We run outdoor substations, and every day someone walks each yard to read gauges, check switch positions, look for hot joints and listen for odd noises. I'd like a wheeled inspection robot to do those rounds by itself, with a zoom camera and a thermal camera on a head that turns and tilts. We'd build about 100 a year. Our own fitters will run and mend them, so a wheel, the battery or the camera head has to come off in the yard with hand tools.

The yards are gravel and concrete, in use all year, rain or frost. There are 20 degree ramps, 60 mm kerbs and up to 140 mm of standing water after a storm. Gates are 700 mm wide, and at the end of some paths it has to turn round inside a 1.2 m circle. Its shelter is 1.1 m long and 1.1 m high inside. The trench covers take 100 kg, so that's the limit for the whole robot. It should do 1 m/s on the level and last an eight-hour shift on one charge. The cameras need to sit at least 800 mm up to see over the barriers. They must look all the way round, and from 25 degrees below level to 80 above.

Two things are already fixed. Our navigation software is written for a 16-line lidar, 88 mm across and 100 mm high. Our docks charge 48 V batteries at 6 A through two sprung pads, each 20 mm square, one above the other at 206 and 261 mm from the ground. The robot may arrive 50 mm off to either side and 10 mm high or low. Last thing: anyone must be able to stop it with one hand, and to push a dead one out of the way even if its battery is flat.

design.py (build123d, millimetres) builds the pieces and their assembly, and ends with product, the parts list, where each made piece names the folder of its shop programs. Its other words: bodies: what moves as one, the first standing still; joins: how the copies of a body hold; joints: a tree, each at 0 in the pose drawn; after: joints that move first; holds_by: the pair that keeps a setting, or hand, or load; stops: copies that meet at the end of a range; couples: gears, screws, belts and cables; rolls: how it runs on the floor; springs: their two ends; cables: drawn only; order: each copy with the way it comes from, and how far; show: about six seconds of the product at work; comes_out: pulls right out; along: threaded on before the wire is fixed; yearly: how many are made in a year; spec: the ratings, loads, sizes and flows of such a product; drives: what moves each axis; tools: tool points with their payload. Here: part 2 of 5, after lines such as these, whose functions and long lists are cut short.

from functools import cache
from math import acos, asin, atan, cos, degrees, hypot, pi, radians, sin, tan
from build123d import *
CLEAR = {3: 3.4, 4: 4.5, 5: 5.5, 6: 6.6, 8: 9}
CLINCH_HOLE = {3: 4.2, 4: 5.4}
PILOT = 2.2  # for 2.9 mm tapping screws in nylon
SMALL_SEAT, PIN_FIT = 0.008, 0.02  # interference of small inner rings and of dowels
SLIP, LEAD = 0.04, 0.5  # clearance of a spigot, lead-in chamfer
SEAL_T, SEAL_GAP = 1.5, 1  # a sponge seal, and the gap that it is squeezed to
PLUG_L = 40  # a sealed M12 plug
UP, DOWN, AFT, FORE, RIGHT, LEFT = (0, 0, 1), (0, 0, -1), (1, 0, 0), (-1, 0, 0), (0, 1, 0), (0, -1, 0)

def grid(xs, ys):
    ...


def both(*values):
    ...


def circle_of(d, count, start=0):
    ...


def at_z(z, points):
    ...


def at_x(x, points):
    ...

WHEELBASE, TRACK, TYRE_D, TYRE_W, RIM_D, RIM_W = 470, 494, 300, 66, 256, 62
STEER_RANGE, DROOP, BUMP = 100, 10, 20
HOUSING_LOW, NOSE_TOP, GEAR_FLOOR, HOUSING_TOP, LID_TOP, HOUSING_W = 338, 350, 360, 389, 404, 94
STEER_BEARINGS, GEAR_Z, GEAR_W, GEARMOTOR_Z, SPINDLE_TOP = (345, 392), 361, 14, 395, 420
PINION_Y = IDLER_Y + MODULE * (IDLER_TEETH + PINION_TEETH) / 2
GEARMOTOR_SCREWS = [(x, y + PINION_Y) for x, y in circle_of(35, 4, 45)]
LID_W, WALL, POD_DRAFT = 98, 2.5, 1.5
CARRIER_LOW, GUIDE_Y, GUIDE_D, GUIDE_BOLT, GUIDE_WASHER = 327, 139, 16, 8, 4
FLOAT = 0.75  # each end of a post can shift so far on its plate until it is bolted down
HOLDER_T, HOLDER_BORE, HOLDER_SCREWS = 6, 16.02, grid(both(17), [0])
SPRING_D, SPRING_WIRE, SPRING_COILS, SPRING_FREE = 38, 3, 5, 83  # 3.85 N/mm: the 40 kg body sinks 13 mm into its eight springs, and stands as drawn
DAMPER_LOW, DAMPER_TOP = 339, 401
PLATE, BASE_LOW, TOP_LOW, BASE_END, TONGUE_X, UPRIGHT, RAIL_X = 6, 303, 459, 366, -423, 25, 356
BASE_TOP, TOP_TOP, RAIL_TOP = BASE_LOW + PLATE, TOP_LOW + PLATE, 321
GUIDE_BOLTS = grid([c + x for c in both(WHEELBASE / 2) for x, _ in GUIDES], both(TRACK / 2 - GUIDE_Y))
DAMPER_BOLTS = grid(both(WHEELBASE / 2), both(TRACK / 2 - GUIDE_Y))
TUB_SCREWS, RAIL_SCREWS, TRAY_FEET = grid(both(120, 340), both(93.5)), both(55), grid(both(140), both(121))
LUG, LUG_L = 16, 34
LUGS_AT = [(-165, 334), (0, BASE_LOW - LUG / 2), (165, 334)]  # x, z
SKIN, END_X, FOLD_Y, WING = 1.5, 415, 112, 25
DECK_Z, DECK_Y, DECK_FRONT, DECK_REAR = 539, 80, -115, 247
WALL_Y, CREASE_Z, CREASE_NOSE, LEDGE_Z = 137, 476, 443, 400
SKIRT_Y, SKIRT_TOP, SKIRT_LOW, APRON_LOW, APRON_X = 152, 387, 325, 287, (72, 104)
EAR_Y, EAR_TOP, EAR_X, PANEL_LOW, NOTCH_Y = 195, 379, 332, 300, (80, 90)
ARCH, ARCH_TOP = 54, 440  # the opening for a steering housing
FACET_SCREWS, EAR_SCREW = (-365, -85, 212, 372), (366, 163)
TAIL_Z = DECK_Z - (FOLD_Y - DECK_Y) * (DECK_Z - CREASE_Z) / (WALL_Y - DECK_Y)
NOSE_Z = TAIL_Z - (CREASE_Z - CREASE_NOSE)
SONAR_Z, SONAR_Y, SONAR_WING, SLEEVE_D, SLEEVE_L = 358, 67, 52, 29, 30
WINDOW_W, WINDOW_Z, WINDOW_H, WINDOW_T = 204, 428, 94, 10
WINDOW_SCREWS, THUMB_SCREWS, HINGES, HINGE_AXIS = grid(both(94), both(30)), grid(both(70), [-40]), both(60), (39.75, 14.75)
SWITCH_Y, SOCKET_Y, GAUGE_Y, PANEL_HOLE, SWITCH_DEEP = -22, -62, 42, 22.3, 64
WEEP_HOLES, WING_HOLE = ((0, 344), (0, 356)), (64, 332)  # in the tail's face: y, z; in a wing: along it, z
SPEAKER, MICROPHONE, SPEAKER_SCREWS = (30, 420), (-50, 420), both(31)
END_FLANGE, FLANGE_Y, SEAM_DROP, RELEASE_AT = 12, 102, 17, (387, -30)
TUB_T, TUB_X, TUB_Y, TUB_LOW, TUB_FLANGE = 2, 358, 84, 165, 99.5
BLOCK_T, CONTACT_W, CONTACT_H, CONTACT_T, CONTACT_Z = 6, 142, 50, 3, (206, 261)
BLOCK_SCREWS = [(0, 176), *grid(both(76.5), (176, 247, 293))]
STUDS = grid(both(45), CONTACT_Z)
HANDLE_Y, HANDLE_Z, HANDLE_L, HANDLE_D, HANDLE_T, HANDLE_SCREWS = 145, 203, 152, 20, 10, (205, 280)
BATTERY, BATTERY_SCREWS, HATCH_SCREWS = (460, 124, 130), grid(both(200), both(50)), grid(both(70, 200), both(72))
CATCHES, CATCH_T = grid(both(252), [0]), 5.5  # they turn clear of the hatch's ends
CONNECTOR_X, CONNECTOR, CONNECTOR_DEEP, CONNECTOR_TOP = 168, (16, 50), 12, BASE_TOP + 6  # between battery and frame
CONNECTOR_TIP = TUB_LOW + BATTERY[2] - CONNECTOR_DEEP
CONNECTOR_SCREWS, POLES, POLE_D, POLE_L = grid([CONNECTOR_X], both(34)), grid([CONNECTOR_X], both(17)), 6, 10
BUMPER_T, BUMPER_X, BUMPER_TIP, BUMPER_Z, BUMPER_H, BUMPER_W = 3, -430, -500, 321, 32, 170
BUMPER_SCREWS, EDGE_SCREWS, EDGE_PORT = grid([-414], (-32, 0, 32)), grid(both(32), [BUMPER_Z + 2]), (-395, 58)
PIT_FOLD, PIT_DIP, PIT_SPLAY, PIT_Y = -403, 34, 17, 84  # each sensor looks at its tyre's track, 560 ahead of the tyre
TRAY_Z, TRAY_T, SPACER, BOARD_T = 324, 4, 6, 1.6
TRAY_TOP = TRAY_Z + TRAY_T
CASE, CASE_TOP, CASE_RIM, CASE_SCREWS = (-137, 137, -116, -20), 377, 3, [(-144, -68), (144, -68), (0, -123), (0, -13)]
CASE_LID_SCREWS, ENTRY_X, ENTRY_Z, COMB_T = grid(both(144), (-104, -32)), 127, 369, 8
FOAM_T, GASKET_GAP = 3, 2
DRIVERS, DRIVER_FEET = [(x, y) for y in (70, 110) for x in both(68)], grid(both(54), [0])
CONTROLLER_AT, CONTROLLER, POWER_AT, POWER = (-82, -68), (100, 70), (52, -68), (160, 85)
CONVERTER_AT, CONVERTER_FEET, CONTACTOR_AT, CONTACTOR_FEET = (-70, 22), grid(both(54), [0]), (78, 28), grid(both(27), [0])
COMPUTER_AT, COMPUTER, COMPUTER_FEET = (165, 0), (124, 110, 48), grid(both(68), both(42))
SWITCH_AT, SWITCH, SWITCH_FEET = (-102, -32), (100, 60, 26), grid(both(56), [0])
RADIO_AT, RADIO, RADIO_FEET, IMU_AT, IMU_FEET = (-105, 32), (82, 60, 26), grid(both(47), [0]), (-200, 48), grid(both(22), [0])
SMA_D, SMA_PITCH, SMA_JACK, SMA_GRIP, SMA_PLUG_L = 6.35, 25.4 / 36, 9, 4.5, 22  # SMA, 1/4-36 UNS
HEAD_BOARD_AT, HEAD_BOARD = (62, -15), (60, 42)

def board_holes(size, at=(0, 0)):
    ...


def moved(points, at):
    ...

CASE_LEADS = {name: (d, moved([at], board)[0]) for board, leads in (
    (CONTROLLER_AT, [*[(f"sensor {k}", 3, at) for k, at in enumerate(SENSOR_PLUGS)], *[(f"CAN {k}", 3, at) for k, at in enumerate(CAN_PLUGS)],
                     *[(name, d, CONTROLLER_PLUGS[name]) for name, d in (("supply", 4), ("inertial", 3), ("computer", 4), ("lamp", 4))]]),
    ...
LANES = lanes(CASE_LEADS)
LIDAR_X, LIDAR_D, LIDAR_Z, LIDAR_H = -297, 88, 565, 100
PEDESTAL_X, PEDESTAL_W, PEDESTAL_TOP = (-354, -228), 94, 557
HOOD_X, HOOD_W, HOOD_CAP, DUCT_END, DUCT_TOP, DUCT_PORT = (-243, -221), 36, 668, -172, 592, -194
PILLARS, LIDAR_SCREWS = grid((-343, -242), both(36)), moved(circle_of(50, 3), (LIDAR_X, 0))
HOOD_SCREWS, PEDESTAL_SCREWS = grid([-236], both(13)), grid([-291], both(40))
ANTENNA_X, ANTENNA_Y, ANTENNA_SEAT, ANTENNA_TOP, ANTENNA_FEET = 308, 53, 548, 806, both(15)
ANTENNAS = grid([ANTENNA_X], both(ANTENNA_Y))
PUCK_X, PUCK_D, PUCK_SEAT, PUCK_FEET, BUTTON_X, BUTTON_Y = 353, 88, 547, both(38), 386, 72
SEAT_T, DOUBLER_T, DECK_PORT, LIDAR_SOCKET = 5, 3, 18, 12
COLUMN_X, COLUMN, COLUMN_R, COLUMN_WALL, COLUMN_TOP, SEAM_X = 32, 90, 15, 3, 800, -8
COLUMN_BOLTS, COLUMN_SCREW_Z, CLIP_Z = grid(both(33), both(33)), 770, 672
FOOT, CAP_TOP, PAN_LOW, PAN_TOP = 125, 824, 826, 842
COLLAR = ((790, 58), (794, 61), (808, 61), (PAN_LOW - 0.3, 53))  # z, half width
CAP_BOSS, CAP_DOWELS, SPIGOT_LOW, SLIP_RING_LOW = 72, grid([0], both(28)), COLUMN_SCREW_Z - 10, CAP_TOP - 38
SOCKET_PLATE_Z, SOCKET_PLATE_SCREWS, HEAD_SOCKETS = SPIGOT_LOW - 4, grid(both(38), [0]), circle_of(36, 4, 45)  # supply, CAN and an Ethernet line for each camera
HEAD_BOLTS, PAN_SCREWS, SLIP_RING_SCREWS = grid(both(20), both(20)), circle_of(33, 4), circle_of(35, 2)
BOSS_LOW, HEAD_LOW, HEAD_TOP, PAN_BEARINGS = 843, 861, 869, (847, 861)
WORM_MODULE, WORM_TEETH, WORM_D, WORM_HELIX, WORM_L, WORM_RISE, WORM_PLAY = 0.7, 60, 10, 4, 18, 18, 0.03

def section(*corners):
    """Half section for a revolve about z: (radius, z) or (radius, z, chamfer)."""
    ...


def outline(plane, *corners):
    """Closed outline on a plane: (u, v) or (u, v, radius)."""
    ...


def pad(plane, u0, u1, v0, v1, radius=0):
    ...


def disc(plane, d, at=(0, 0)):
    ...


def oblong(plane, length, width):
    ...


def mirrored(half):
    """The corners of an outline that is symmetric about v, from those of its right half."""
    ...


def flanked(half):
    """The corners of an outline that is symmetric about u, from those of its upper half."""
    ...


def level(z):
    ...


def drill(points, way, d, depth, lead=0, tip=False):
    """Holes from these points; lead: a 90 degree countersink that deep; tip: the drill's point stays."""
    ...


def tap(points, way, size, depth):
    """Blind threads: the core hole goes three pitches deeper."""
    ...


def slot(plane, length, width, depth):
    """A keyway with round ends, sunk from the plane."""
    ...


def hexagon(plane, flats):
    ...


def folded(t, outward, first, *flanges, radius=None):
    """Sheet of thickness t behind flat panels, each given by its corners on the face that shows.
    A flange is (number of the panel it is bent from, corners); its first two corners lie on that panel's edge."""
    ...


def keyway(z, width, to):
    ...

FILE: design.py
@cache
def make_spring():
    with BuildPart() as part:
        with BuildSketch():
            Circle(SPRING_D / 2)
            Circle(SPRING_D / 2 - SPRING_WIRE, mode=Mode.SUBTRACT)
        extrude(amount=TOP_LOW - HOUSING_TOP)
    return part.part


@cache
def make_damper():
    with BuildPart() as part:
        extrude(disc(level(DAMPER_LOW), 16.3), DAMPER_TOP - DAMPER_LOW)
        drill([(0, 0, DAMPER_TOP)], DOWN, 8.1, 48)
        drill([(0, 0, DAMPER_LOW)], UP, 5, 9)
    return part.part


@cache
def make_damper_rod():
    with BuildPart() as part:
        extrude(disc(level(DAMPER_TOP - 25), 8), TOP_LOW - DAMPER_TOP + 25)
        drill([(0, 0, TOP_LOW)], DOWN, 5, 9)
    return part.part


@cache
def make_rebound_buffer():
    with BuildPart() as part:
        revolve(section((0, BASE_TOP), (10, BASE_TOP), (10, CARRIER_LOW - DROOP, LEAD), (0, CARRIER_LOW - DROOP)), Axis.Z)
        drill([(0, 0, BASE_TOP)], UP, 5, 5)
    return part.part


@cache
def make_steering_gearmotor():
    with BuildPart() as part:
        revolve(section((5.1, GEARMOTOR_Z - 2), (12.48, GEARMOTOR_Z - 2), (12.48, GEARMOTOR_Z), (21, GEARMOTOR_Z), (21, 441), (0, 441), (0, 410), (5.1, 410)), Axis.Z)  # planetary gear
        extrude(pad(level(441), -21, 21, -21, 21, 6), 38)  # servo motor
        extrude(disc(level(479), 38), 12)  # its encoder
        drill(at_z(GEARMOTOR_Z, moved(GEARMOTOR_SCREWS, (0, -PINION_Y))), UP, 4, 9)
    return part.part


@cache
def make_gearmotor_shaft():
    with BuildPart() as part:
        revolve(section((0, GEAR_Z), (4.99, GEAR_Z, LEAD), (4.99, 409.9), (0, 409.9)), Axis.Z)
        extrude(keyway(GEAR_Z + 1, 3, 6.2), GEAR_W)
    return part.part


@cache
def make_read_head(high, reach):
    with BuildPart() as part:
        extrude(pad(Plane.XY, -7, 7, -reach, 5, 1), high)
        drill([(0, 0, 0)], UP, CLEAR[3], high)
    return part.part


# ---------------------------------------------------------------- frame
@cache
def make_base_plate():
    with BuildPart() as part:
        extrude(outline(level(BASE_LOW), *mirrored(flanked([(325, 130, 10), (BASE_END, 102, 4)]))), PLATE)
        extrude(outline(level(BASE_LOW), *flanked([(-BASE_END, 48), (TONGUE_X, 42, 4)])), PLATE)  # carries the bumper
        for x0, x1, y in ((-108, 108, 72), (CONNECTOR_X + 22, 335, 70), (-335, -142, 70)):
            extrude(pad(level(BASE_LOW), x0, x1, -y, y, 20), PLATE, mode=Mode.SUBTRACT)
        extrude(connector_plan(BASE_LOW, 1), PLATE, mode=Mode.SUBTRACT)
        drill(at_z(BASE_LOW, CONNECTOR_SCREWS), UP, 4, PLATE)
        drill(at_z(BASE_TOP, GUIDE_BOLTS), DOWN, GUIDE_BOLT + 2 * FLOAT, PLATE)
        drill(at_z(BASE_LOW, TRAY_FEET + DAMPER_BOLTS), UP, CLEAR[5], PLATE)
        drill(at_z(BASE_LOW, TUB_SCREWS + BUMPER_SCREWS), UP, 5, PLATE)
    return part.part


def unit_feet():
    return [*moved(COMPUTER_FEET, COMPUTER_AT), *moved(SWITCH_FEET, SWITCH_AT), *moved(RADIO_FEET, RADIO_AT), *moved(IMU_FEET, IMU_AT)]


@cache
def make_top_plate():
    with BuildPart() as part:
        half = [(323, 126, 5), (-283, 126, 50), (-323, 122, 5), (-323, 65, 10), (-352, 48, 5)]
        extrude(outline(level(TOP_LOW), *flanked(half)), PLATE)
        for x0, x1, y0, y1 in ((112, 218, -62, 62), (248, 305, -80, 80), (-138, -72, -75, 75), (-325, -258, -22, 22), (-225, -168, -80, 25), (-50, 95, 66, 104), (-50, 95, -104, -66)):
            extrude(pad(level(TOP_LOW), x0, x1, y0, y1, 14), PLATE, mode=Mode.SUBTRACT)
        drill([(COLUMN_X, 0, TOP_LOW)], UP, 56, PLATE)
        drill(at_z(TOP_TOP, GUIDE_BOLTS), DOWN, GUIDE_D + 2 * FLOAT, PLATE)
        drill(at_z(TOP_TOP, [p for at in GUIDE_BOLTS for p in moved(HOLDER_SCREWS, at)]), DOWN, 6, PLATE)
        drill(at_z(TOP_LOW, moved(COLUMN_BOLTS, (COLUMN_X, 0))), UP, CLEAR[8], PLATE)
        drill(at_z(TOP_LOW, DAMPER_BOLTS + PILLARS), UP, CLEAR[5], PLATE)
        drill(at_z(TOP_LOW, unit_feet()), UP, 4, PLATE)
    return part.part


@cache
def make_upright():
    with BuildPart() as part:
        with BuildSketch():
            RectangleRounded(UPRIGHT, UPRIGHT, 3)
            RectangleRounded(UPRIGHT - 4, UPRIGHT - 4, 1, mode=Mode.SUBTRACT)
        extrude(amount=TOP_LOW - BASE_TOP)
        drill([(0, UPRIGHT / 2, 100)], LEFT, 4, 3)  # vent for welding
    return part.part


@cache
def make_cover_lug():
    with BuildPart() as part:
        extrude(pad(Plane.XY, -LUG / 2, LUG / 2, -LUG / 2, LUG / 2), -LUG_L)
        tap([(0, 0, 0)], DOWN, 4, 9)
    return part.part


@cache
def make_end_rail():
    with BuildPart() as part:
        extrude(pad(Plane.XY, -8, 8, -80, 80), RAIL_TOP - BASE_TOP)
        drill([(0, y, 0) for y in RAIL_SCREWS], UP, 5, RAIL_TOP - BASE_TOP)
    return part.part


@cache
def make_tray():
    with BuildPart() as part:
        extrude(pad(level(TRAY_Z), -150, 150, -130, 130, 8), TRAY_T)
        drill(at_z(TRAY_Z, TRAY_FEET), UP, CLEAR[5], TRAY_T)
        drill(at_z(TRAY_Z, tray_unit_feet() + CASE_SCREWS), UP, 4, TRAY_T)
        drill(at_z(TRAY_Z, tray_board_holes()), UP, 3, TRAY_T)
    return part.part


def tray_unit_feet():
    return [*[p for at in DRIVERS for p in moved(DRIVER_FEET, at)], *moved(CONVERTER_FEET, CONVERTER_AT), *moved(CONTACTOR_FEET, CONTACTOR_AT)]


def tray_board_holes():
    return board_holes(CONTROLLER, CONTROLLER_AT) + board_holes(POWER, POWER_AT)


def case_plan(z, grow=0):
    x0, x1, y0, y1 = CASE
    return pad(level(z), x0 - grow, x1 + grow, y0 - grow, y1 + grow, 7 + grow)


@cache
def make_board_case():
    """The wall round the two boards. Its feet and bosses set the gaskets' squeeze; the leads are laid into the notch in its far side with their plugs on."""
    low, face, sill = TRAY_TOP + GASKET_GAP, CASE[3] + CASE_RIM, 2 * ENTRY_Z - CASE_TOP
    with BuildPart() as part:
        extrude(case_plan(low), CASE_TOP - low)
        extrude(case_plan(low, CASE_RIM), 4)
        extrude(case_plan(CASE_TOP, CASE_RIM), -4)
        for x, y in CASE_SCREWS:
            extrude(pad(level(low), x - 6, x + 6, y - 6, y + 6, 0.5), 4)
            extrude(disc(level(TRAY_TOP), 9, (x, y)), GASKET_GAP)
        for x, y in CASE_LID_SCREWS:
            extrude(pad(level(CASE_TOP), x - 8, x + 8, y - 6, y + 6, 2), -10)
            extrude(disc(level(CASE_TOP), 8, (x, y)), GASKET_GAP)
        extrude(case_plan(low, -WALL), CASE_TOP - low, mode=Mode.SUBTRACT)
        extrude(pad(level(CASE_TOP), -ENTRY_X - 2.5, ENTRY_X + 2.5, face - COMB_T, face), sill - 3 - CASE_TOP)
        extrude(pad(level(CASE_TOP), -ENTRY_X, ENTRY_X, face - COMB_T, face), sill - CASE_TOP, mode=Mode.SUBTRACT)
        drill(at_z(TRAY_TOP, CASE_SCREWS), UP, CLEAR[4], GASKET_GAP + 4)
        drill(at_z(CASE_TOP + GASKET_GAP, CASE_LID_SCREWS), DOWN, 5, GASKET_GAP + 10)
    return part.part


@cache
def make_case_lid():
    """Comes off toward the left side panel, and lays all plugs and fuses open; its folded edges keep it flat on the gasket."""
    x, (y0, y1), z = CASE_LID_SCREWS[-1][0] + 6, (CASE[2] - 2 * CASE_RIM, CASE[3] + 2 * CASE_RIM), CASE_TOP + GASKET_GAP
    edges = [(0, [(-x, y, z), (x, y, z), (x, y, z + 12), (-x, y, z + 12)]) for y in (y0, y1)]
    with BuildPart() as part:
        add(folded(SKIN, DOWN, [(-x, y0, z), (x, y0, z), (x, y1, z), (-x, y1, z)], *edges))
        drill(at_z(z, CASE_LID_SCREWS), UP, CLEAR[4], SKIN)
    return part.part


@cache
def make_case_gasket():
    with BuildPart() as part:
        extrude(case_plan(0, CASE_RIM) - case_plan(0, -WALL), FOAM_T)
    return part.part


@cache
def make_lead_membrane():
    """Half of the split cable entry: closed-cell EPDM foam with a notch for each lead. One lies in the case, one hangs under the lid."""
    with BuildPart() as part:
        extrude(pad(Plane.XY, -ENTRY_X, ENTRY_X, ENTRY_Z - CASE_TOP, 0), COMB_T / 2, both=True)
        for name, x in LANES.items():
            drill([(x, 0, -COMB_T / 2)], UP, CASE_LEADS[name][0] - 0.4, COMB_T)
    return part.part


def bare_board(size):
    with BuildPart() as part:
        extrude(pad(Plane.XY, -size[0] / 2, size[0] / 2, -size[1] / 2, size[1] / 2), BOARD_T)
        drill(at_z(0, board_holes(size)), UP, 3.2, BOARD_T)
    return part.part


@cache
def make_controller_board():
    return bare_board(CONTROLLER)


@cache
def make_power_board():
    return bare_board(POWER)


@cache
def make_head_board():
    return bare_board(HEAD_BOARD)


def ports(length, width, high, count):
    """The mouths of a unit's sockets."""
    return [((k + 0.5) * length / count - length / 2, -width / 2, high / 2) for k in range(count)]


@cache
def make_plug():
    with BuildPart() as part:
        revolve(section((0, -7), (6, -7, LEAD), (6, 0), (7.25, 0, LEAD), (7.25, 26), (4.5, PLUG_L), (0, PLUG_L)), Axis.Z)
    return part.part


@cache
def make_coax_plug():
    """z runs outward from the end of the jack."""
    with BuildPart() as part:
        extrude(hexagon(level(-SMA_GRIP), 8), 9)
        extrude(disc(Plane.XY, 6.5), SMA_PLUG_L)
        drill([(0, 0, -SMA_GRIP)], UP, SMA_D, SMA_GRIP)
    return part.part


@cache
def make_unit(length, width, high, feet, fins=0, sockets=0, jacks=0):
    """A bought box on a 3 mm foot plate, with fins on top and sockets on its -y side: so many SMA jacks first, the rest M12."""
    with BuildPart() as part:
        reach = max(x for x, _ in feet) + 6
        extrude(pad(Plane.XY, -reach, reach, -width / 2, width / 2, 2), 3)
        extrude(pad(level(3), -length / 2, length / 2, -width / 2, width / 2, 2), high - 3)
        for k in range(fins):
            y = (k + 0.5) * width / fins - width / 2
            extrude(pad(level(high), -length / 2, length / 2, y - 2, y + 2), -6, mode=Mode.SUBTRACT)
        if sockets:
            drill(ports(length, width, high, sockets)[jacks:], RIGHT, 12, 8)
        for at in ports(length, width, high, sockets)[:jacks]:
            extrude(disc(Plane(at, z_dir=LEFT), SMA_D), SMA_JACK)
        drill(at_z(0, feet), UP, CLEAR[4], 3)
    return part.part


@cache
def make_tray_mount():
    with BuildPart() as part:
        revolve(section((0, 0), (8, 0), (8, 2), (7, 7.5), (8, 13), (8, 15), (0, 15)), Axis.Z)
        drill([(0, 0, 0)], UP, 5, 6.5)
        drill([(0, 0, 15)], DOWN, 5, 6.5)
    return part.part


# ---------------------------------------------------------------- tub, contacts, handles, bumper
@cache
def make_tub():
    """Stays on the frame with its handles and contacts; the battery comes and goes through its floor."""
    x, y, z, top, end = TUB_X, TUB_Y, TUB_LOW, BASE_LOW - TUB_T, TUB_Y - TUB_T - 0.5
    sides = [(0, [(-x, s * y, z), (x, s * y, z), (x, s * y, top), (-x, s * y, top)]) for s in (-1, 1)]
    rims = [(k, [(-x, s * y, top), (x, s * y, top), (x, s * TUB_FLANGE, top), (-x, s * TUB_FLANGE, top)]) for k, s in ((1, -1), (2, 1))]
    ends = [(0, [(s * x, -end, z), (s * x, end, z), (s * x, end, BASE_LOW - 0.5), (s * x, -end, BASE_LOW - 0.5)]) for s in (-1, 1)]
    with BuildPart() as part:  # the gaps in its four corners drain it
        add(folded(TUB_T, DOWN, [(-x, -y, z), (x, -y, z), (x, y, z), (-x, y, z)], *sides, *rims, *ends))
        drill(at_z(top, TUB_SCREWS), UP, CLEAR[5], TUB_T)
        extrude(battery_plan(z, 2), TUB_T, mode=Mode.SUBTRACT)
        drill(at_z(z, HATCH_SCREWS + CATCHES), UP, CLINCH_HOLE[4], TUB_T)
        drill(at_x(x, BLOCK_SCREWS), FORE, CLINCH_HOLE[3], TUB_T)
        drill(at_x(x, STUDS), FORE, 18, TUB_T)
        for side in (-1, 1):
            drill(handle_screws(side, y), (0, -side, 0), CLEAR[5], TUB_T)
    return part.part


def handle_screws(side, y):
    return [(x, side * y, z) for x, z in grid(both((HANDLE_L + HANDLE_T) / 2), HANDLE_SCREWS)]


def battery_plan(z, grow=0):
    x, y = BATTERY[0] / 2 + grow, BATTERY[1] / 2 + grow
    return pad(level(z), -x, x, -y, y, 8 + grow)


def connector_plan(z, grow=0):
    x, y = CONNECTOR[0] / 2 + grow, CONNECTOR[1] / 2 + grow
    return pad(level(z), CONNECTOR_X - x, CONNECTOR_X + x, -y, y, 3 + grow)


@cache
def make_battery():
    """Its touch-proof socket, for power and data, lies sunk in its top; it has no leads."""
    top = TUB_LOW + BATTERY[2]
    with BuildPart() as part:
        extrude(battery_plan(TUB_LOW), BATTERY[2])
        loft([connector_plan(top - deep, grow) for deep, grow in ((CONNECTOR_DEEP + 1.5, 0.2), (1.5, 0.2), (0, 1.7))], ruled=True, mode=Mode.SUBTRACT)
        drill(at_z(top - CONNECTOR_DEEP, POLES), DOWN, POLE_D, POLE_L + 1.5)  # its two sprung sleeves
        drill(at_z(TUB_LOW, BATTERY_SCREWS), UP, 6, 12)
    return part.part


@cache
def make_battery_connector():
    """Hangs under the base plate and floats 2 mm in its flange: the battery plugs itself in as its hatch is screwed up."""
    tip, reach = CONNECTOR_TIP, CONNECTOR_SCREWS[1][1] + 6
    with BuildPart() as part:
        loft([connector_plan(z, grow) for z, grow in ((tip, -1.5), (tip + 3, 0), (CONNECTOR_TOP, 0))], ruled=True)
        extrude(pad(level(BASE_LOW), CONNECTOR_X - 12, CONNECTOR_X + 12, -reach, reach, 4), -3)
        drill(at_z(BASE_LOW, CONNECTOR_SCREWS), DOWN, CLEAR[4], 3)
        drill(at_z(tip, POLES), UP, POLE_D, CONNECTOR_TOP - tip)
    return part.part


@cache
def make_battery_hatch():
    """Carries the battery. Unscrewed, and with its catches turned aside, it lowers it to the ground, and the two draw out aft between the motors, with the wheels straight."""
    x, y = BATTERY[0] / 2 + 12, TUB_Y - 2 * TUB_T
    with BuildPart() as part:
        extrude(pad(level(TUB_LOW), -x, x, -y, y, 8), -TUB_T)
        drill(at_z(TUB_LOW, BATTERY_SCREWS), DOWN, CLEAR[6], TUB_T)
        drill(at_z(TUB_LOW, HATCH_SCREWS), DOWN, CLEAR[4], TUB_T)
    return part.part


@cache
def make_hatch_catch():
    """Reaches under an end of the hatch, and holds the battery once the hatch's screws are out. With its own screw loosened it turns aside."""
    with BuildPart() as part:
        extrude(disc(Plane.XY, 14), 3 - CATCH_T)
        extrude(pad(level(3 - CATCH_T), -8, 24, -7.5, 7.5, 3), -3)
        drill([(0, 0, 0)], DOWN, CLEAR[4], CATCH_T)
    return part.part


@cache
def make_contact_block():
    with BuildPart() as part:
        extrude(pad(Plane.YZ.offset(TUB_X), -TUB_Y + 1, TUB_Y - 1, TUB_LOW + 2, BASE_LOW - 1, 3), BLOCK_T)
        for z in CONTACT_Z:
            extrude(pad(Plane.YZ.offset(TUB_X + BLOCK_T), -CONTACT_W / 2 - 0.2, CONTACT_W / 2 + 0.2, z - CONTACT_H / 2 - 0.2, z + CONTACT_H / 2 + 0.2, 3.2), -1.5, mode=Mode.SUBTRACT)
        drill(at_x(TUB_X, BLOCK_SCREWS), AFT, CLEAR[3], BLOCK_T)
        drill(at_x(TUB_X, STUDS), AFT, CLEAR[5], BLOCK_T)
    return part.part


@cache
def make_contact_plate():
    with BuildPart() as part:
        extrude(pad(Plane.XY, -CONTACT_W / 2, CONTACT_W / 2, -CONTACT_H / 2, CONTACT_H / 2, 3), CONTACT_T)
        drill([(y, 0, 0) for y in {y for y, _ in STUDS}], UP, 5, CONTACT_T)
    return part.part


@cache
def make_ring_terminal():
    with BuildPart() as part:
        extrude(disc(Plane.XY, 10), 0.8)
        extrude(pad(Plane.XY, 0, 11, -2.5, 2.5), 0.8)
        extrude(disc(Plane.YZ.offset(8), 6, (0, 3.2)), 11)
        drill([(0, 0, 0)], UP, 5.3, 0.8)
    return part.part


@cache
def make_handle_arm():
    low, high, foot = HANDLE_SCREWS[0] - 9, HANDLE_SCREWS[1] + 9, TUB_Y + 18
    with BuildPart() as part:  # the long foot spreads a lift over the tub's wall
        extrude(outline(Plane.XY, (TUB_Y, low), (foot, low, 5), (foot, 226, 3), (HANDLE_Y - 1, HANDLE_Z - 17, 12), (HANDLE_Y + 18, HANDLE_Z + 1, 12), (foot, 266, 10), (foot, high, 5), (TUB_Y, high)), HANDLE_T)
        drill([(HANDLE_Y, HANDLE_Z, 0)], UP, CLEAR[6], HANDLE_T)
        tap([(TUB_Y, z, HANDLE_T / 2) for z in HANDLE_SCREWS], AFT, 5, 12)
    return part.part


@cache
def make_handle_bar():
    with BuildPart() as part:
        revolve(section((0, 0), (HANDLE_D / 2, 0, LEAD), (HANDLE_D / 2, HANDLE_L, LEAD), (0, HANDLE_L)), Axis.Z)
        tap([(0, 0, 0)], UP, 6, 13)
        tap([(0, 0, HANDLE_L)], DOWN, 6, 13)
    return part.part


def pit_seat(side):
    """The face of a bracket's ear at its sensor: z is the line of sight, y runs down the slope."""
    down = Vector(sin(radians(PIT_DIP)), 0, -cos(radians(PIT_DIP)))
    ahead, across = Vector(down.Z, 0, -down.X), Vector(0, side, 0)
    sight, along = (a * cos(radians(PIT_SPLAY)) + b * sin(radians(PIT_SPLAY)) for a, b in ((ahead, across), (across, -ahead)))
    return Plane(Vector(PIT_FOLD, side * PIT_Y, BASE_LOW - BUMPER_T) + down * 26 + along * 23, x_dir=down.cross(sight), z_dir=sight)


@cache
def make_bumper_bracket():
    z, top, w = BASE_LOW - BUMPER_T, BUMPER_Z + BUMPER_H / 2, NOTCH_Y[0] - 6
    slope = lambda y, far: Vector(PIT_FOLD, y, z) + pit_seat(1).y_dir * far
    ears = [(2, [slope(s * PIT_Y, 10), slope(s * PIT_Y, 42), *[pit_seat(s).from_local_coords((s * 16, v)) for v in (16, -16)]]) for s in (-1, 1)]
    with BuildPart() as part:
        add(folded(BUMPER_T, DOWN, [(BUMPER_X, -w, z), (PIT_FOLD, -w, z), (PIT_FOLD, w, z), (BUMPER_X, w, z)], (0, [(BUMPER_X, -w, z), (BUMPER_X, w, z), (BUMPER_X, w, top), (BUMPER_X, -w, top)]),
                   (0, [slope(-PIT_Y, 0), slope(PIT_Y, 0), slope(PIT_Y, 42), slope(-PIT_Y, 42)]), *ears))
        for seat in map(pit_seat, (-1, 1)):
            drill([seat.origin], -seat.z_dir, 18.3, BUMPER_T)
        drill(at_z(z, BUMPER_SCREWS), UP, CLEAR[5], BUMPER_T)
        drill(at_x(BUMPER_X, EDGE_SCREWS), AFT, CLEAR[4], BUMPER_T)
        drill([(BUMPER_X, 0, BUMPER_Z - 5)], AFT, 8, BUMPER_T)
    return part.part


@cache
def make_safety_edge():
    """Leads the sensor sleeves by 55 mm: 8 to switch, and 40 to stop from the 0.4 m/s that the robot keeps to near anything that lidar or sonar sees."""
    w = BUMPER_W / 2
    with BuildPart() as part:
        extrude(outline(level(BUMPER_Z), *flanked([(BUMPER_X, w), (BUMPER_X - 34, w, 20), (BUMPER_TIP, w - 38, 30)])), BUMPER_H / 2, both=True)
        drill(at_x(BUMPER_X, EDGE_SCREWS), FORE, 4, 8)
        extrude(disc(Plane.YZ.offset(BUMPER_X), 7.5, (0, BUMPER_Z - 5)), BUMPER_T + 1.5)  # its lead's moulded sleeve passes the bracket
        drill([(BUMPER_X, 0, BUMPER_Z - 5)], AFT, 4, BUMPER_T + 1.5)
    return part.part


# ---------------------------------------------------------------- covers
def deck_z(x):
    if x < DECK_FRONT:
        return DECK_Z + (NOSE_Z - DECK_Z) * (x - DECK_FRONT) / (-END_X - DECK_FRONT)
    return DECK_Z + (TAIL_Z - DECK_Z) * max(x - DECK_REAR, 0) / (END_X - DECK_REAR)


def crease_z(x):
    return CREASE_Z + (CREASE_NOSE - CREASE_Z) * min(x - DECK_FRONT, 0) / (-END_X - DECK_FRONT)


def deck(x, y=0):
    """The top of the deck at this place."""
    return Plane((x, y, deck_z(x)), x_dir=(1, 0, deck_z(x + 1) - deck_z(x)), z_dir=(deck_z(x) - deck_z(x + 1), 0, 1))


def on_facet(x, drop, side=-1, behind=0):
    """A point of the slanted facet, so far under the deck's edge; behind moves it inboard."""
    z = deck_z(x) - drop
    return Vector(x, side * (WALL_Y - (z - crease_z(x)) * (WALL_Y - DECK_Y) / (DECK_Z - CREASE_Z) - behind), z)

def facet(x, side):
    """The facet's face at one of its screws."""
    here = on_facet(x, 10, side)
    return Plane(here, z_dir=(on_facet(x + 1, 10, side) - here).cross(on_facet(x, 9, side) - here) * -side)


def wing_x(y):
    return END_X - (y - FOLD_Y) * tan(radians(WING))


def ear_z(y):
    return LEDGE_Z + (EAR_TOP - LEDGE_Z) * (y - WALL_Y) / (EAR_Y - WALL_Y)


def ear(end, side):
    """The top of an ear at its screw."""
    x, y = EAR_SCREW
    return Plane((end * x, side * y, ear_z(y)), z_dir=(0, side * (LEDGE_Z - EAR_TOP), EAR_Y - WALL_Y))


def pierce(planes, d, behind=0):
    for plane in planes:
        drill([plane.origin - plane.z_dir * (behind - 0.2)], -plane.z_dir, d, SKIN + 0.4)


def deck_screws():
    """Where tapping screws go up through the deck into the lidar's pedestal."""
    return [deck(x, y) for x, y in PEDESTAL_SCREWS]


def antenna_screws():
    """Where they go through doubler and deck into the antenna bases and the puck's drum."""
    return [deck(x, y + foot) for x, y in ANTENNAS for foot in ANTENNA_FEET] + [deck(PUCK_X + x) for x in PUCK_FEET]


def antenna_ports():
    return [deck(x, y) for x, y in ANTENNAS] + [deck(PUCK_X)]


@cache
def make_deck():
    """Sponge seals lie under its ends and on its flanges; the notches between the flanges are filled with silicone."""
    behind = (SKIN + SEAL_GAP) * hypot(WALL_Y - DECK_Y, DECK_Z - CREASE_Z) / (DECK_Z - CREASE_Z)
    edge = lambda x, side, drop=0: on_facet(x, drop, side, behind)
    span = lambda a, b: [edge(a, -1), edge(a, 1), edge(b, 1), edge(b, -1)]
    runs = ((0, DECK_FRONT + 5, DECK_REAR - 5), (1, 24 - END_X, DECK_FRONT - 9), (2, DECK_REAR + 12, END_X - 24))
    flanges = [(panel, [edge(a, side), edge(b, side), edge(b, side, SEAM_DROP), edge(a, side, SEAM_DROP)]) for panel, a, b in runs for side in (-1, 1)]
    with BuildPart() as part:
        add(folded(SKIN, UP, span(DECK_FRONT, DECK_REAR), (0, span(DECK_FRONT, -END_X)), (0, span(DECK_REAR, END_X)), *flanges))
        half = COLUMN / 2 + 1
        extrude(pad(level(DECK_Z), COLUMN_X - half, COLUMN_X + half, -half, half, COLUMN_R + 1), -SKIN, mode=Mode.SUBTRACT)
        pierce([facet(x, side) for x, side in grid(FACET_SCREWS, (-1, 1))], CLINCH_HOLE[4], SKIN + SEAL_GAP)
        pierce([deck(x, y) for x, y in PILLARS], 15)
        pierce([deck(DUCT_PORT)], 22)  # the lidar's plug passes
        pierce(antenna_ports(), DECK_PORT)
        pierce([deck(BUTTON_X, y) for y in both(BUTTON_Y)], PANEL_HOLE)
        pierce(deck_screws() + antenna_screws(), 3.2)
    return part.part


def seam(x, side):
    """The middle of the seal that is stuck on the deck's flange behind a facet; the two sides' x and y mirror each other."""
    face = facet(x, side)
    return Plane(face.origin - face.z_dir * (SKIN + SEAL_GAP - SEAL_T / 2), x_dir=on_facet(x + 1, 10, side) - face.origin, z_dir=face.z_dir * -side)


@cache
def make_seam_seal(*stations):
    """Lies between the deck's flanges and a facet, with a hole for each screw's spacer."""
    screws = [x for x in FACET_SCREWS if stations[0] < x < stations[-1]]
    flat = lambda point: tuple(seam(screws[0], -1).to_local_coords(point))[:2]
    with BuildPart() as part:
        extrude(outline(Plane.XY, *[flat(on_facet(x, drop)) for drop, xs in ((1.5, stations), (SEAM_DROP + 1.5, stations[::-1])) for x in xs]), SEAL_T / 2, both=True)
        drill(at_z(-SEAL_T / 2, [flat(on_facet(x, 10)) for x in screws]), UP, 9.6, SEAL_T)
    return part.part


@cache
def make_end_seal():
    with BuildPart() as part:
        extrude(pad(Plane.XY, -4, 4, -FLANGE_Y, FLANGE_Y), SEAL_T)
    return part.part


@cache
def make_slit_filler():
    """Closes the slit between a side panel's two facets, flush, before the last coat."""
    top, foot = on_facet(DECK_FRONT, 0), on_facet(DECK_FRONT, DECK_Z - CREASE_Z)
    with BuildPart() as part:
        extrude(pad(Plane.XY, -0.7, 0.7, 1 - (top - foot).length / 2, (top - foot).length / 2 - 1), -SKIN)
    return part.part


@cache
def make_deck_doubler():  # takes a push on an antenna off the thin deck
    with BuildPart() as part:
        extrude(outline(Plane.XY, *flanked([(94, 22, 8), (42, 22, 15), (28, 78, 8), (-28, 78, 8)])), -DOUBLER_T)
        for planes, d in ((antenna_screws(), 3.2), (antenna_ports(), DECK_PORT)):
            drill([deck(ANTENNA_X).to_local_coords(p.origin) for p in planes], DOWN, d, DOUBLER_T)
    return part.part


@cache
def make_left_panel():
    end = lambda y: wing_x(y) - 2
    nose, tail, y = -end(WALL_Y), end(WALL_Y), -WALL_Y
    inner, outer = WHEELBASE / 2 - ARCH, WHEELBASE / 2 + ARCH
    crease = lambda x: (x, y, crease_z(x))
    foot = mirrored([(inner, LEDGE_Z), (inner, ARCH_TOP), (outer, ARCH_TOP), (outer, LEDGE_Z), (tail, LEDGE_Z)][::-1])
    wall = [crease(nose), crease(DECK_FRONT), crease(tail), *[(x, y, z) for x, z in foot]]
    front = [crease(nose), crease(DECK_FRONT - 0.6), on_facet(DECK_FRONT - 0.6, 0), on_facet(-end(FOLD_Y), 0)]  # a slit parts the two facets
    rear = [crease(DECK_FRONT + 0.6), crease(tail), on_facet(end(FOLD_Y), 0), on_facet(DECK_REAR, 0), on_facet(DECK_FRONT + 0.6, 0)]
    ledge = [(-inner, y, LEDGE_Z), (inner, y, LEDGE_Z), (inner, -SKIRT_Y, SKIRT_TOP), (-inner, -SKIRT_Y, SKIRT_TOP)]
    hem = [(inner, SKIRT_LOW), (APRON_X[1], SKIRT_LOW), (APRON_X[0], APRON_LOW)]
    skirt = [ledge[3], ledge[2], *[(x, -SKIRT_Y, z) for x, z in mirrored(hem)]]
    flanges = [(0, front), (0, rear), (0, ledge), (3, skirt)]
    for s in (-1, 1):  # the ears beside the end panels
        a, b = (s * EAR_X, -EAR_Y, EAR_TOP), (s * end(EAR_Y), -EAR_Y, EAR_TOP)
        flanges += [(0, [(s * outer, y, LEDGE_Z), (s * tail, y, LEDGE_Z), b, a]), (len(flanges) + 1, [a, b, (*b[:2], SKIRT_LOW), (*a[:2], SKIRT_LOW)])]
    with BuildPart() as part:
        add(folded(SKIN, LEFT, wall, *flanges))
        pierce([facet(x, -1) for x in FACET_SCREWS] + [ear(s, -1) for s in (-1, 1)], CLEAR[5])  # M4 screws, with room for the scatter of folds and welds
        for seat in [facet(x, -1) for x in FACET_SCREWS]:  # each facet's hole is open to the edge
            up = Vector(UP) - seat.z_dir * seat.z_dir.Z
            extrude(pad(Plane(seat.origin, x_dir=up, z_dir=seat.z_dir).offset(0.2), 0, 20, -2.25, 2.25), -SKIN - 0.4, mode=Mode.SUBTRACT)
        drill([(x, -SKIRT_Y, z) for x, z in LUGS_AT], RIGHT, CLEAR[5], SKIN)
    return part.part


@cache
def make_right_panel():
    with BuildPart() as part:
        add(make_left_panel())
        mirror(about=Plane.XZ, mode=Mode.REPLACE)
    return part.part


def wing_seats(along, z):
    return [Plane((END_X - along * sin(radians(WING)), s * (FOLD_Y + along * cos(radians(WING))), z), z_dir=(cos(radians(WING)), s * sin(radians(WING)), 0)) for s in (-1, 1)]


def sonar_seats():
    """The four ultrasonic sensors on the outside of the tail panel; those of the nose are the same, turned round."""
    return [Plane((END_X, y, SONAR_Z), z_dir=AFT) for y in both(SONAR_Y)] + wing_seats(SONAR_WING, SONAR_Z)


def end_panel(end, crease):
    """A face with two swept wings, a foot that stands on the frame, a flange for the deck's seal, and a tab under each ear."""
    under_deck = lambda x: deck_z(end * x) - (SKIN + SEAL_GAP) / deck(end * END_X).z_dir.Z
    top, under, foot = under_deck(END_X), SKIN * hypot(EAR_Y - WALL_Y, LEDGE_Z - EAR_TOP) / (EAR_Y - WALL_Y) + 0.01, RAIL_TOP
    face = [(END_X, y, z) for y, z in mirrored([(NOTCH_Y[0], foot), (NOTCH_Y[1], PANEL_LOW), (FOLD_Y, PANEL_LOW), (FOLD_Y, top)])]
    flanges = [(0, [(END_X, -76, foot), (END_X, 76, foot), (RAIL_X - 9, 76, foot), (RAIL_X - 9, -76, foot)]),
               (0, [(x, s * FLANGE_Y, under_deck(x)) for x, s in ((END_X, -1), (END_X, 1), (END_X - END_FLANGE, 1), (END_X - END_FLANGE, -1))])]
    for s in (-1, 1):
        at = lambda y, z: (wing_x(y), s * y, z)
        wing = [at(FOLD_Y, PANEL_LOW), at(FOLD_Y, top), at(WALL_Y, crease), at(WALL_Y, LEDGE_Z - under), at(EAR_Y, EAR_TOP - under), at(EAR_Y, SKIRT_LOW)]
        tab = [at(y, ear_z(y) - under) for y in (WALL_Y + 9, EAR_Y - 9)]
        tab += [(EAR_SCREW[0] - 12, p[1], p[2]) for p in reversed(tab)]
        flanges += [(0, wing), (len(flanges) + 1, tab)]
    with BuildPart() as part:
        add(folded(SKIN, AFT, face, *flanges))
        pierce(sonar_seats(), 18.3)
        pierce(wing_seats(*WING_HOLE), 3.5)
        pierce([ear(1, s) for s in (-1, 1)], CLINCH_HOLE[4], SKIN)
        drill([(RAIL_X, y, foot) for y in RAIL_SCREWS], UP, CLEAR[6], SKIN)
        drill([(-EDGE_PORT[0], -EDGE_PORT[1], foot)], UP, 8, SKIN)  # a lead, or a drain
    return part.part


@cache
def make_tail_panel():
    with BuildPart() as part:
        add(end_panel(1, CREASE_Z))
        drill(at_x(END_X, WEEP_HOLES), FORE, 3, SKIN)
        drill([(*RELEASE_AT, RAIL_TOP)], UP, PANEL_HOLE, SKIN)
        drill(at_x(END_X, moved(WINDOW_SCREWS, (0, WINDOW_Z))), FORE, CLEAR[4], SKIN)
        drill([(END_X, y, WINDOW_Z) for y in (SWITCH_Y, SOCKET_Y)], FORE, PANEL_HOLE, SKIN)
        drill([(END_X, GAUGE_Y, WINDOW_Z)], FORE, 8, SKIN)
    return part.part


@cache
def make_nose_panel():
    with BuildPart() as part:  # speaker and microphone
        add(end_panel(-1, crease_z(-wing_x(WALL_Y))))
        drill(at_x(END_X, moved([(0, 0), *circle_of(16, 6), *circle_of(32, 12)], SPEAKER)), FORE, 4, SKIN)
        drill([(END_X, SPEAKER[0] + y, SPEAKER[1]) for y in SPEAKER_SCREWS], FORE, CLEAR[3], SKIN)
        drill(at_x(END_X, [MICROPHONE]), FORE, PANEL_HOLE, SKIN)
    return part.part


@cache
def make_sensor_sleeve():
    with BuildPart() as part:  # M18 x 1 inside
        revolve(section((9, 0, 0.3), (SLEEVE_D / 2, 0, 0.3), (SLEEVE_D / 2, SLEEVE_L, 1), (10.5, SLEEVE_L, LEAD), (10.5, 10), (9, 10)), Axis.Z)
    return part.part


@cache
def make_sonar():
    with BuildPart() as part:
        revolve(section((0, -18), (9, -18, 1), (9, -4), (12.5, -4), (12.5, 0), (9, 0), (9, 14), (8.4, 14), (8.4, SLEEVE_L - 1, LEAD), (0, SLEEVE_L - 1)), Axis.Z)
    return part.part


@cache
def make_window_frame():
    w, h = WINDOW_W / 2, WINDOW_H / 2
    with BuildPart() as part:
        extrude(pad(Plane.XY, -w, w, -h, h, 7), WINDOW_T)
        chamfer(faces().sort_by(Axis.Z)[-1].edges(), 2)
        extrude(pad(Plane.XY, -86, 86, -27, 27, 4), WINDOW_T, mode=Mode.SUBTRACT)
        for y in HINGES:
            for x in (y - 12, y + 6):
                extrude(outline(Plane.YZ.offset(x), (35.5, WINDOW_T), (44, WINDOW_T), (44, WINDOW_T + 9, 4), (35.5, WINDOW_T + 9, 4)), 6)
        drill(at_z(0, WINDOW_SCREWS), UP, 4, 8)
        drill(at_z(WINDOW_T, THUMB_SCREWS), DOWN, 4, 8)
    return part.part


@cache
def make_window_lid():
    with BuildPart() as part:
        extrude(pad(level(WINDOW_T), -98, 98, -33, 34, 5), 13)
        fillet(faces().sort_by(Axis.Z)[-1].edges(), 2.5)
        extrude(pad(level(WINDOW_T), -95, 95, -30, 31, 3), 10.5, mode=Mode.SUBTRACT)
        for y in HINGES:
            extrude(outline(Plane.YZ.offset(y - 5.8), (32, WINDOW_T + 1), (43.5, WINDOW_T + 1, 3.5), (43.5, WINDOW_T + 8.5, 3.5), (32, WINDOW_T + 8.5)), 11.6)
        for x, y in THUMB_SCREWS:
            extrude(pad(level(WINDOW_T), x - 7, x + 7, y - 6, y + 8, 3), 5)
        drill(at_z(WINDOW_T, THUMB_SCREWS), UP, CLEAR[4], 5)
    return part.part


@cache
def make_thumb_screw():
    with BuildPart() as part:
        revolve(section((0, -11), (2, -11, LEAD), (2, 0), (4, 0), (4, 9), (6, 9), (6, 17, 1), (0, 17)), Axis.Z)
    return part.part


@cache
def make_panel_body(bezel, high, deep):
    """A bought part for a 22 mm panel hole, M22 x 1.5: its bezel above the panel, its body below."""
    with BuildPart() as part:
        revolve(section((0, -deep), (9.5, -deep, 1), (9.5, -12), (11, -12, LEAD), (11, 0), (bezel / 2, 0), (bezel / 2, high, 1), (0, high)), Axis.Z)
    return part.part


@cache
def make_release_socket():
    with BuildPart() as part:
        add(make_panel_body(28, 4, 24))
        drill([(0, 0, 4)], DOWN, 12, 8)  # M12 x 1
    return part.part


@cache
def make_run_plug():
    """Closes the stop loop. It has to come out before the plug that opens the brakes can go in."""
    with BuildPart() as part:
        revolve(section((0, -7), (6, -7, LEAD), (6, 0), (7.25, 0, LEAD), (7.25, 16, 1), (0, 16)), Axis.Z)
    return part.part


@cache
def make_main_switch():
    with BuildPart() as part:
        add(make_panel_body(32, 7, 24))
        extrude(pad(level(7), -4, 4, -14, 14, 2), 9)
    return part.part


@cache
def make_switch_block():
    with BuildPart() as part:
        extrude(pad(level(-14), -21, 21, -21, 21, 3), 14 - SWITCH_DEEP)
        drill([(0, 0, -14)], DOWN, 19, 10)
    return part.part


@cache
def make_dome(d, z, high, crown):
    """The lamp's lens."""
    with BuildPart() as part:
        revolve(outline(Plane.XZ, (0, z), (d / 2, z), (d / 2, z + high, crown), (0, z + high)), Axis.Z)
    return part.part


@cache
def make_stop_head():
    with BuildPart() as part:
        revolve(outline(Plane.XZ, (0, 14), (15, 14), (18, 28, 2), (16, 33, 3), (0, 33)), Axis.Z)
    return part.part


@cache
def make_nut(size, flats, high):
    with BuildPart() as part:
        extrude(hexagon(Plane.XY, flats), high)
        drill([(0, 0, 0)], UP, size, high)
    return part.part


@cache
def make_ring_nut(size, d, face, high):
    with BuildPart() as part:
        revolve(section((size / 2, 0), (face / 2, 0), (d / 2, 1.5), (d / 2, high, LEAD), (size / 2, high)), Axis.Z)
        with PolarLocations(d / 2, 4):
            Box(4, 5, 3 * high, mode=Mode.SUBTRACT)
    return part.part


@cache
def make_gauge():
    with BuildPart() as part:
        extrude(pad(Plane.XY, -32, 32, -15, 15, 2), 7)
        extrude(pad(level(7), -27, 27, -10, 10), -0.5, mode=Mode.SUBTRACT)
    return part.part


@cache
def make_speaker():
    with BuildPart() as part:
        extrude(oblong(Plane.XY, 72, 14), -6)
        revolve(section((0, -3), (21, -3), (21, 0), (25, 0), (25, -8), (15, -16), (15, -26), (0, -26)), Axis.Z)
        drill([(0, 0, 0)], DOWN, 42, 3)
        drill([(x, 0, 0) for x in SPEAKER_SCREWS], DOWN, 3, 6)
    return part.part


# ---------------------------------------------------------------- on the deck
# Pedestal, antenna bases, drum and column foot are bedded in silicone, as are the caps of the camera boxes.
def stand_on_deck(x):
    split(bisect_by=deck(x), keep=Keep.TOP)


def pilots(planes):
    for plane in planes:
        drill([plane.origin], plane.z_dir, PILOT, 9.5)


@cache
def make_antenna_base():
    with BuildPart() as part:
        with Locations((ANTENNA_X, 0, 0)):
            add(Solid.revolve(section((12, 515), (19, 515), (19, ANTENNA_SEAT, 2.5), (8.1, ANTENNA_SEAT), (8.1, ANTENNA_SEAT - SEAT_T - 4), (12, ANTENNA_SEAT - SEAT_T - 4)), 360, Axis.Z))
        extrude(hexagon(Plane((ANTENNA_X, 0, ANTENNA_SEAT - SEAT_T)), 19.4), -4, mode=Mode.SUBTRACT)  # holds the nut while the socket is turned
        stand_on_deck(ANTENNA_X)
        pilots([deck(ANTENNA_X, y) for y in ANTENNA_FEET])
    return part.part


@cache
def make_antenna_socket():
    with BuildPart() as part:  # N bulkhead, with the antenna's coupling nut on it
        revolve(section((0, -10), (8, -10, LEAD), (8, 0), (14, 0), (14, 5, 1), (12, 5), (12, 9), (16, 9, 1), (16, 17, 1), (14, 17), (14, 20), (16, 20, 1), (16, 28, 2), (10.05, 28), (10.05, 14), (0, 14)), Axis.Z)
        for side in (-1, 1):  # flats for a 24 mm spanner
            extrude(pad(level(1), -9, 9, *sorted((side * 12, side * 15))), 4, mode=Mode.SUBTRACT)
    return part.part


@cache
def make_puck_drum():
    with BuildPart() as part:
        r = PUCK_D / 2
        with Locations((PUCK_X, 0, 0)):
            add(Solid.revolve(section((r - 3, 505), (r, 505), (r, PUCK_SEAT, 1.5), (8.1, PUCK_SEAT), (8.1, PUCK_SEAT - SEAT_T), (r - 3, PUCK_SEAT - SEAT_T)), 360, Axis.Z))
        for x in PUCK_FEET:
            extrude(disc(level(505), 9, (PUCK_X + x, 0)), PUCK_SEAT - 507)
        stand_on_deck(PUCK_X)
        pilots([deck(PUCK_X + x) for x in PUCK_FEET])
    return part.part


@cache
def make_puck():
    with BuildPart() as part:
        revolve(outline(Plane.XZ, (0, -10), (8, -10), (8, 0), (37, 0), (34, 11, 8), (0, 14)), Axis.Z)
    return part.part


@cache
def make_lidar_pedestal():
    (x0, x1), w, h, low = PEDESTAL_X, PEDESTAL_W / 2, HOOD_W / 2 + 2, 470
    duct = lambda t: outline(Plane.XZ, (x1 - 5, low), (DUCT_END - t, low), (DUCT_END - t, DUCT_TOP - t, 36 - t), (HOOD_X[1] + 0.3 - t, DUCT_TOP - t), (HOOD_X[1] + 0.3 - t, PEDESTAL_TOP - t), (x1 - 5, PEDESTAL_TOP - t))
    with BuildPart() as part:
        extrude(pad(level(low), x0, x1, -w, w, 4), PEDESTAL_TOP - low)
        extrude(duct(0), h, both=True)
        extrude(pad(level(low), x0 + WALL, x1 - WALL, -w + WALL, w - WALL, 2), PEDESTAL_TOP - low, mode=Mode.SUBTRACT)
        extrude(duct(WALL), h - WALL, both=True, mode=Mode.SUBTRACT)
        for x, y in PEDESTAL_SCREWS:
            extrude(pad(level(low), x - 9, x + 6, *sorted((y * 0.87, y / abs(y) * (w - 1))), 2), deck_z(x) + 15 - low)
        stand_on_deck(LIDAR_X)
        pilots([deck(x, y) for x, y in PEDESTAL_SCREWS])
    return part.part


@cache
def make_lidar_plate():
    (x0, x1), w, t = PEDESTAL_X, PEDESTAL_W / 2, LIDAR_Z - PEDESTAL_TOP
    with BuildPart() as part:
        extrude(pad(level(PEDESTAL_TOP), x0, x1, -w, w, 4), t)
        drill(at_z(LIDAR_Z, PILLARS), DOWN, CLEAR[5], t, lead=2.9)
        drill(at_z(LIDAR_Z, LIDAR_SCREWS), DOWN, CLEAR[4], t)
        drill(at_z(LIDAR_Z, HOOD_SCREWS), DOWN, 3.2, t)
    return part.part


@cache
def make_lidar_pillar():
    length = PEDESTAL_TOP - TOP_TOP
    with BuildPart() as part:
        revolve(section((0, 0), (6, 0, LEAD), (6, length, LEAD), (0, length)), Axis.Z)
        tap([(0, 0, 0)], UP, 5, 12)
        tap([(0, 0, length)], DOWN, 5, 12)
    return part.part


@cache
def make_lidar_hood():
    (x0, x1), h = HOOD_X, HOOD_W / 2
    with BuildPart() as part:
        extrude(pad(level(LIDAR_Z), x0, x1, -h, h, 2), HOOD_CAP - LIDAR_Z)
        with BuildSketch(level(HOOD_CAP)):
            with Locations((LIDAR_X, 0)):
                Circle(52.5)
            add(pad(Plane.XY, LIDAR_X, x1, -h, h, 2))
        extrude(amount=9)
        fillet(faces().sort_by(Axis.Z)[-1].edges(), 1.8)
        extrude(disc(level(HOOD_CAP), 96, (LIDAR_X, 0)), 5.5, mode=Mode.SUBTRACT)
        extrude(pad(Plane.YZ.offset(x0), -9, 9, LIDAR_Z - 9, LIDAR_Z + LIDAR_SOCKET + 9, 8), x1 - x0, mode=Mode.SUBTRACT)  # an arch that goes over the lidar's plug
        drill(at_z(LIDAR_Z, HOOD_SCREWS), UP, PILOT, 10)
    return part.part


@cache
def make_lidar_base():
    with BuildPart() as part:
        revolve(section((0, 0), (LIDAR_D / 2, 0, 1), (LIDAR_D / 2, 23), (0, 23)), Axis.Z)
        drill(at_z(0, moved(LIDAR_SCREWS, (-LIDAR_X, 0))), UP, 4, 10)
        drill([(LIDAR_D / 2, 0, LIDAR_SOCKET)], FORE, 12, 8)  # M12 x 1 socket for Ethernet and supply
    return part.part


@cache
def make_rod(d, z0, z1, edge=0.5):
    with BuildPart() as part:
        revolve(section((0, z0), (d / 2, z0, edge), (d / 2, z1, edge), (0, z1)), Axis.Z)
    return part.part


# ---------------------------------------------------------------- column
def column_bore(z, gap=0):
    """The room in the column's profile, between its four screw ports."""
    with BuildSketch() as sketch:
        side = COLUMN - 2 * COLUMN_WALL - 2 * gap
        RectangleRounded(side, side, COLUMN_R - COLUMN_WALL - gap)
        with Locations(*grid(both(40), both(40))):
            RectangleRounded(30 + 2 * gap, 30 + 2 * gap, 8 + gap, mode=Mode.SUBTRACT)
    return level(z) * sketch.sketch.faces().sort_by(SortBy.AREA)[-1]


def column_screws(z):
    return [((0, s * COLUMN / 2, z), (0, -s, 0)) for s in (-1, 1)]


def column_profile(z):
    with BuildSketch() as sketch:
        RectangleRounded(COLUMN, COLUMN, COLUMN_R)
        add(column_bore(0), mode=Mode.SUBTRACT)
        with Locations(*grid([SEAM_X], both(COLUMN / 2))):  # the seam line down each side
            Rectangle(1.5, 1.6, mode=Mode.SUBTRACT)
        with Locations(*COLUMN_BOLTS):
            Circle(3.4, mode=Mode.SUBTRACT)
    return level(z) * sketch.sketch


@cache
def make_column():
    with BuildPart() as part:
        extrude(column_profile(TOP_TOP), COLUMN_TOP - TOP_TOP)
        drill(at_z(TOP_TOP, COLUMN_BOLTS), UP, 8, 20)
        for point, way in column_screws(COLUMN_SCREW_Z):
            drill([point], way, CLEAR[5], COLUMN_WALL + 1)
        for point, way in column_screws(CLIP_Z):
            drill([point], way, CLEAR[4], COLUMN_WALL + 1)
    return part.part


@cache
def make_cable_clip():
    """Keeps two leads off the column's wall, and lets them slide; their plugs pass through it."""
    with BuildPart() as part:
        extrude(pad(Plane.XY, -6, 6, -6, 6, 2), -9)
        extrude(disc(Plane.XZ, 27, (0, -21)), 4, both=True)
        drill([(0, -6, -21)], RIGHT, 22, 12)
        drill([(0, 0, 0)], DOWN, 4, 7)
    return part.part


@cache
def make_column_foot():
    with BuildPart() as part:
        extrude(pad(level(DECK_Z), -FOOT / 2, FOOT / 2, -FOOT / 2, FOOT / 2, 20), 30)
        revolve(section((0, DECK_Z), (90, DECK_Z), (90, DECK_Z + 1), (44, DECK_Z + 29), (0, DECK_Z + 29)), Axis.Z, mode=Mode.INTERSECT)
        half = COLUMN / 2 + 0.3
        extrude(pad(level(DECK_Z), -half, half, -half, half, COLUMN_R + 0.3), 30, mode=Mode.SUBTRACT)
    return part.part


SPIGOT_HALF = COLUMN / 2 - COLUMN_WALL - 0.2


def spigot_plan(z):
    return outline(level(z), *mirrored(flanked([(12, SPIGOT_HALF, 2), (SPIGOT_HALF, 12, 2)])))


@cache
def make_column_cap():
    """Its boss stands through the collar: the pan base is dowelled and bolted to it, metal to metal."""
    half, roof = COLUMN / 2, PAN_LOW - CAP_TOP + 10
    with BuildPart() as part:
        extrude(pad(level(COLUMN_TOP), -half, half, -half, half, COLUMN_R), CAP_TOP - COLUMN_TOP)
        extrude(disc(level(CAP_TOP), CAP_BOSS), PAN_LOW - CAP_TOP)
        extrude(spigot_plan(COLUMN_TOP), SPIGOT_LOW - COLUMN_TOP)
        drill([(0, 0, SPIGOT_LOW)], UP, 69, CAP_TOP - COLUMN_SCREW_Z)
        drill([(0, 0, PAN_LOW)], DOWN, 24, roof)
        drill(at_z(PAN_LOW, HEAD_BOLTS), DOWN, CLEAR[6], roof)
        drill(at_z(PAN_LOW, SLIP_RING_SCREWS), DOWN, 4, roof)
        drill(at_z(PAN_LOW, CAP_DOWELS), DOWN, 5 - PIN_FIT, roof)
        tap(at_z(SPIGOT_LOW, SOCKET_PLATE_SCREWS), UP, 3, 8)
        for s in (-1, 1):
            drill([(0, s * SPIGOT_HALF, COLUMN_SCREW_Z)], (0, -s, 0), 5, 9)
    return part.part


@cache
def make_socket_plate():
    """Shuts the cap from below, and carries the sockets in which the slip ring's leads end."""
    t = SPIGOT_LOW - SOCKET_PLATE_Z
    with BuildPart() as part:
        extrude(spigot_plan(SOCKET_PLATE_Z), t)
        drill(at_z(SOCKET_PLATE_Z, HEAD_SOCKETS), UP, 12, t)  # M12 x 1.5
        drill(at_z(SOCKET_PLATE_Z, SOCKET_PLATE_SCREWS), UP, CLEAR[3], t)
    return part.part


@cache
def make_collar():
    """A cover only: it is bedded in silicone on the cap's shoulder, and no bolt passes through it."""
    plan = lambda z, w: outline(level(z), *mirrored([(w - 9, -w, 4), (w, 9 - w, 4), (w, w - 9, 4), (w - 9, w, 4)]))
    with BuildPart() as part:
        loft([plan(z, w) for z, w in COLLAR], ruled=True)
        rises = (WALL, 1, -0.5, CAP_TOP - COLLAR[-1][0])
        loft([plan(z + rise, w - 2) for (z, w), rise in zip(COLLAR, rises)], ruled=True, mode=Mode.SUBTRACT)
        half = COLUMN / 2 + 0.3
        extrude(pad(level(COLLAR[0][0]), -half, half, -half, half, COLUMN_R + 0.3), 4, mode=Mode.SUBTRACT)
        drill([(0, 0, PAN_LOW)], DOWN, CAP_BOSS + 1, 3)
    return part.part


@cache
def make_slip_ring():
    z = CAP_TOP - 10
    with BuildPart() as part:
        revolve(section((0, SLIP_RING_LOW), (11, SLIP_RING_LOW, 1), (11, z - 2.5), (22, z - 2.5), (22, z), (11, z), (11, z + 4), (4.1, z + 4), (4.1, z - 4), (7.1, z - 4), (7.1, z - 20), (0, z - 20)), Axis.Z)
        drill(at_z(z, SLIP_RING_SCREWS), DOWN, CLEAR[4], 2.5)
    return part.part


@cache
def make_slip_ring_rotor():
    z = CAP_TOP - 10
    with BuildPart() as part:
        revolve(section((0, z - 19.9), (7, z - 19.9), (7, z - 4.1), (4, z - 4.1), (4, PAN_TOP, LEAD), (0, PAN_TOP)), Axis.Z)
    return part.part


# ---------------------------------------------------------------- head
@cache
def make_pan_base():
    with BuildPart() as part:
        extrude(pad(level(PAN_LOW), -45, 45, -45, 45, 8), PAN_TOP - PAN_LOW)
        drill([(0, 0, PAN_TOP)], DOWN, 42, 5, lead=LEAD)
        drill([(0, 0, PAN_TOP)], DOWN, 14, PAN_TOP - PAN_LOW)
        drill(at_z(PAN_LOW, PAN_SCREWS), UP, CLEAR[4], PAN_TOP - PAN_LOW)
        drill(at_z(PAN_LOW, PAN_SCREWS), UP, 8, 4)
        tap(at_z(PAN_LOW, HEAD_BOLTS), UP, 6, 9.5)
        drill(at_z(PAN_LOW, CAP_DOWELS), UP, 5.02, 8, lead=0.3, tip=True)
    return part.part


WORM_Z = HEAD_TOP + WORM_RISE


@cache
def make_pan_spindle():
    seat, top = 10, WORM_Z + 4  # 20 h6: only the thin bearings' outer rings are pressed, so they keep their play
    with BuildPart() as part:  # M20 x 1 at the top
        revolve(section((6, PAN_TOP - 5, 1), (21 - SLIP / 2, PAN_TOP - 5, LEAD), (21 - SLIP / 2, PAN_TOP), (11.75, PAN_TOP), (11.75, PAN_BEARINGS[0]), (seat, PAN_BEARINGS[0]),
                        (seat, top - 1, 0.3), (9.2, top - 1), (9.2, top + 1), (10, top + 1), (10, top + 6, 0.7), (6, top + 6, 1)), Axis.Z)
        drill(at_z(PAN_TOP, PAN_SCREWS), DOWN, 4, 5)
        slot(Plane((0, 10.5, WORM_Z - 7), x_dir=UP, z_dir=RIGHT), 14, 4, 3)
    return part.part
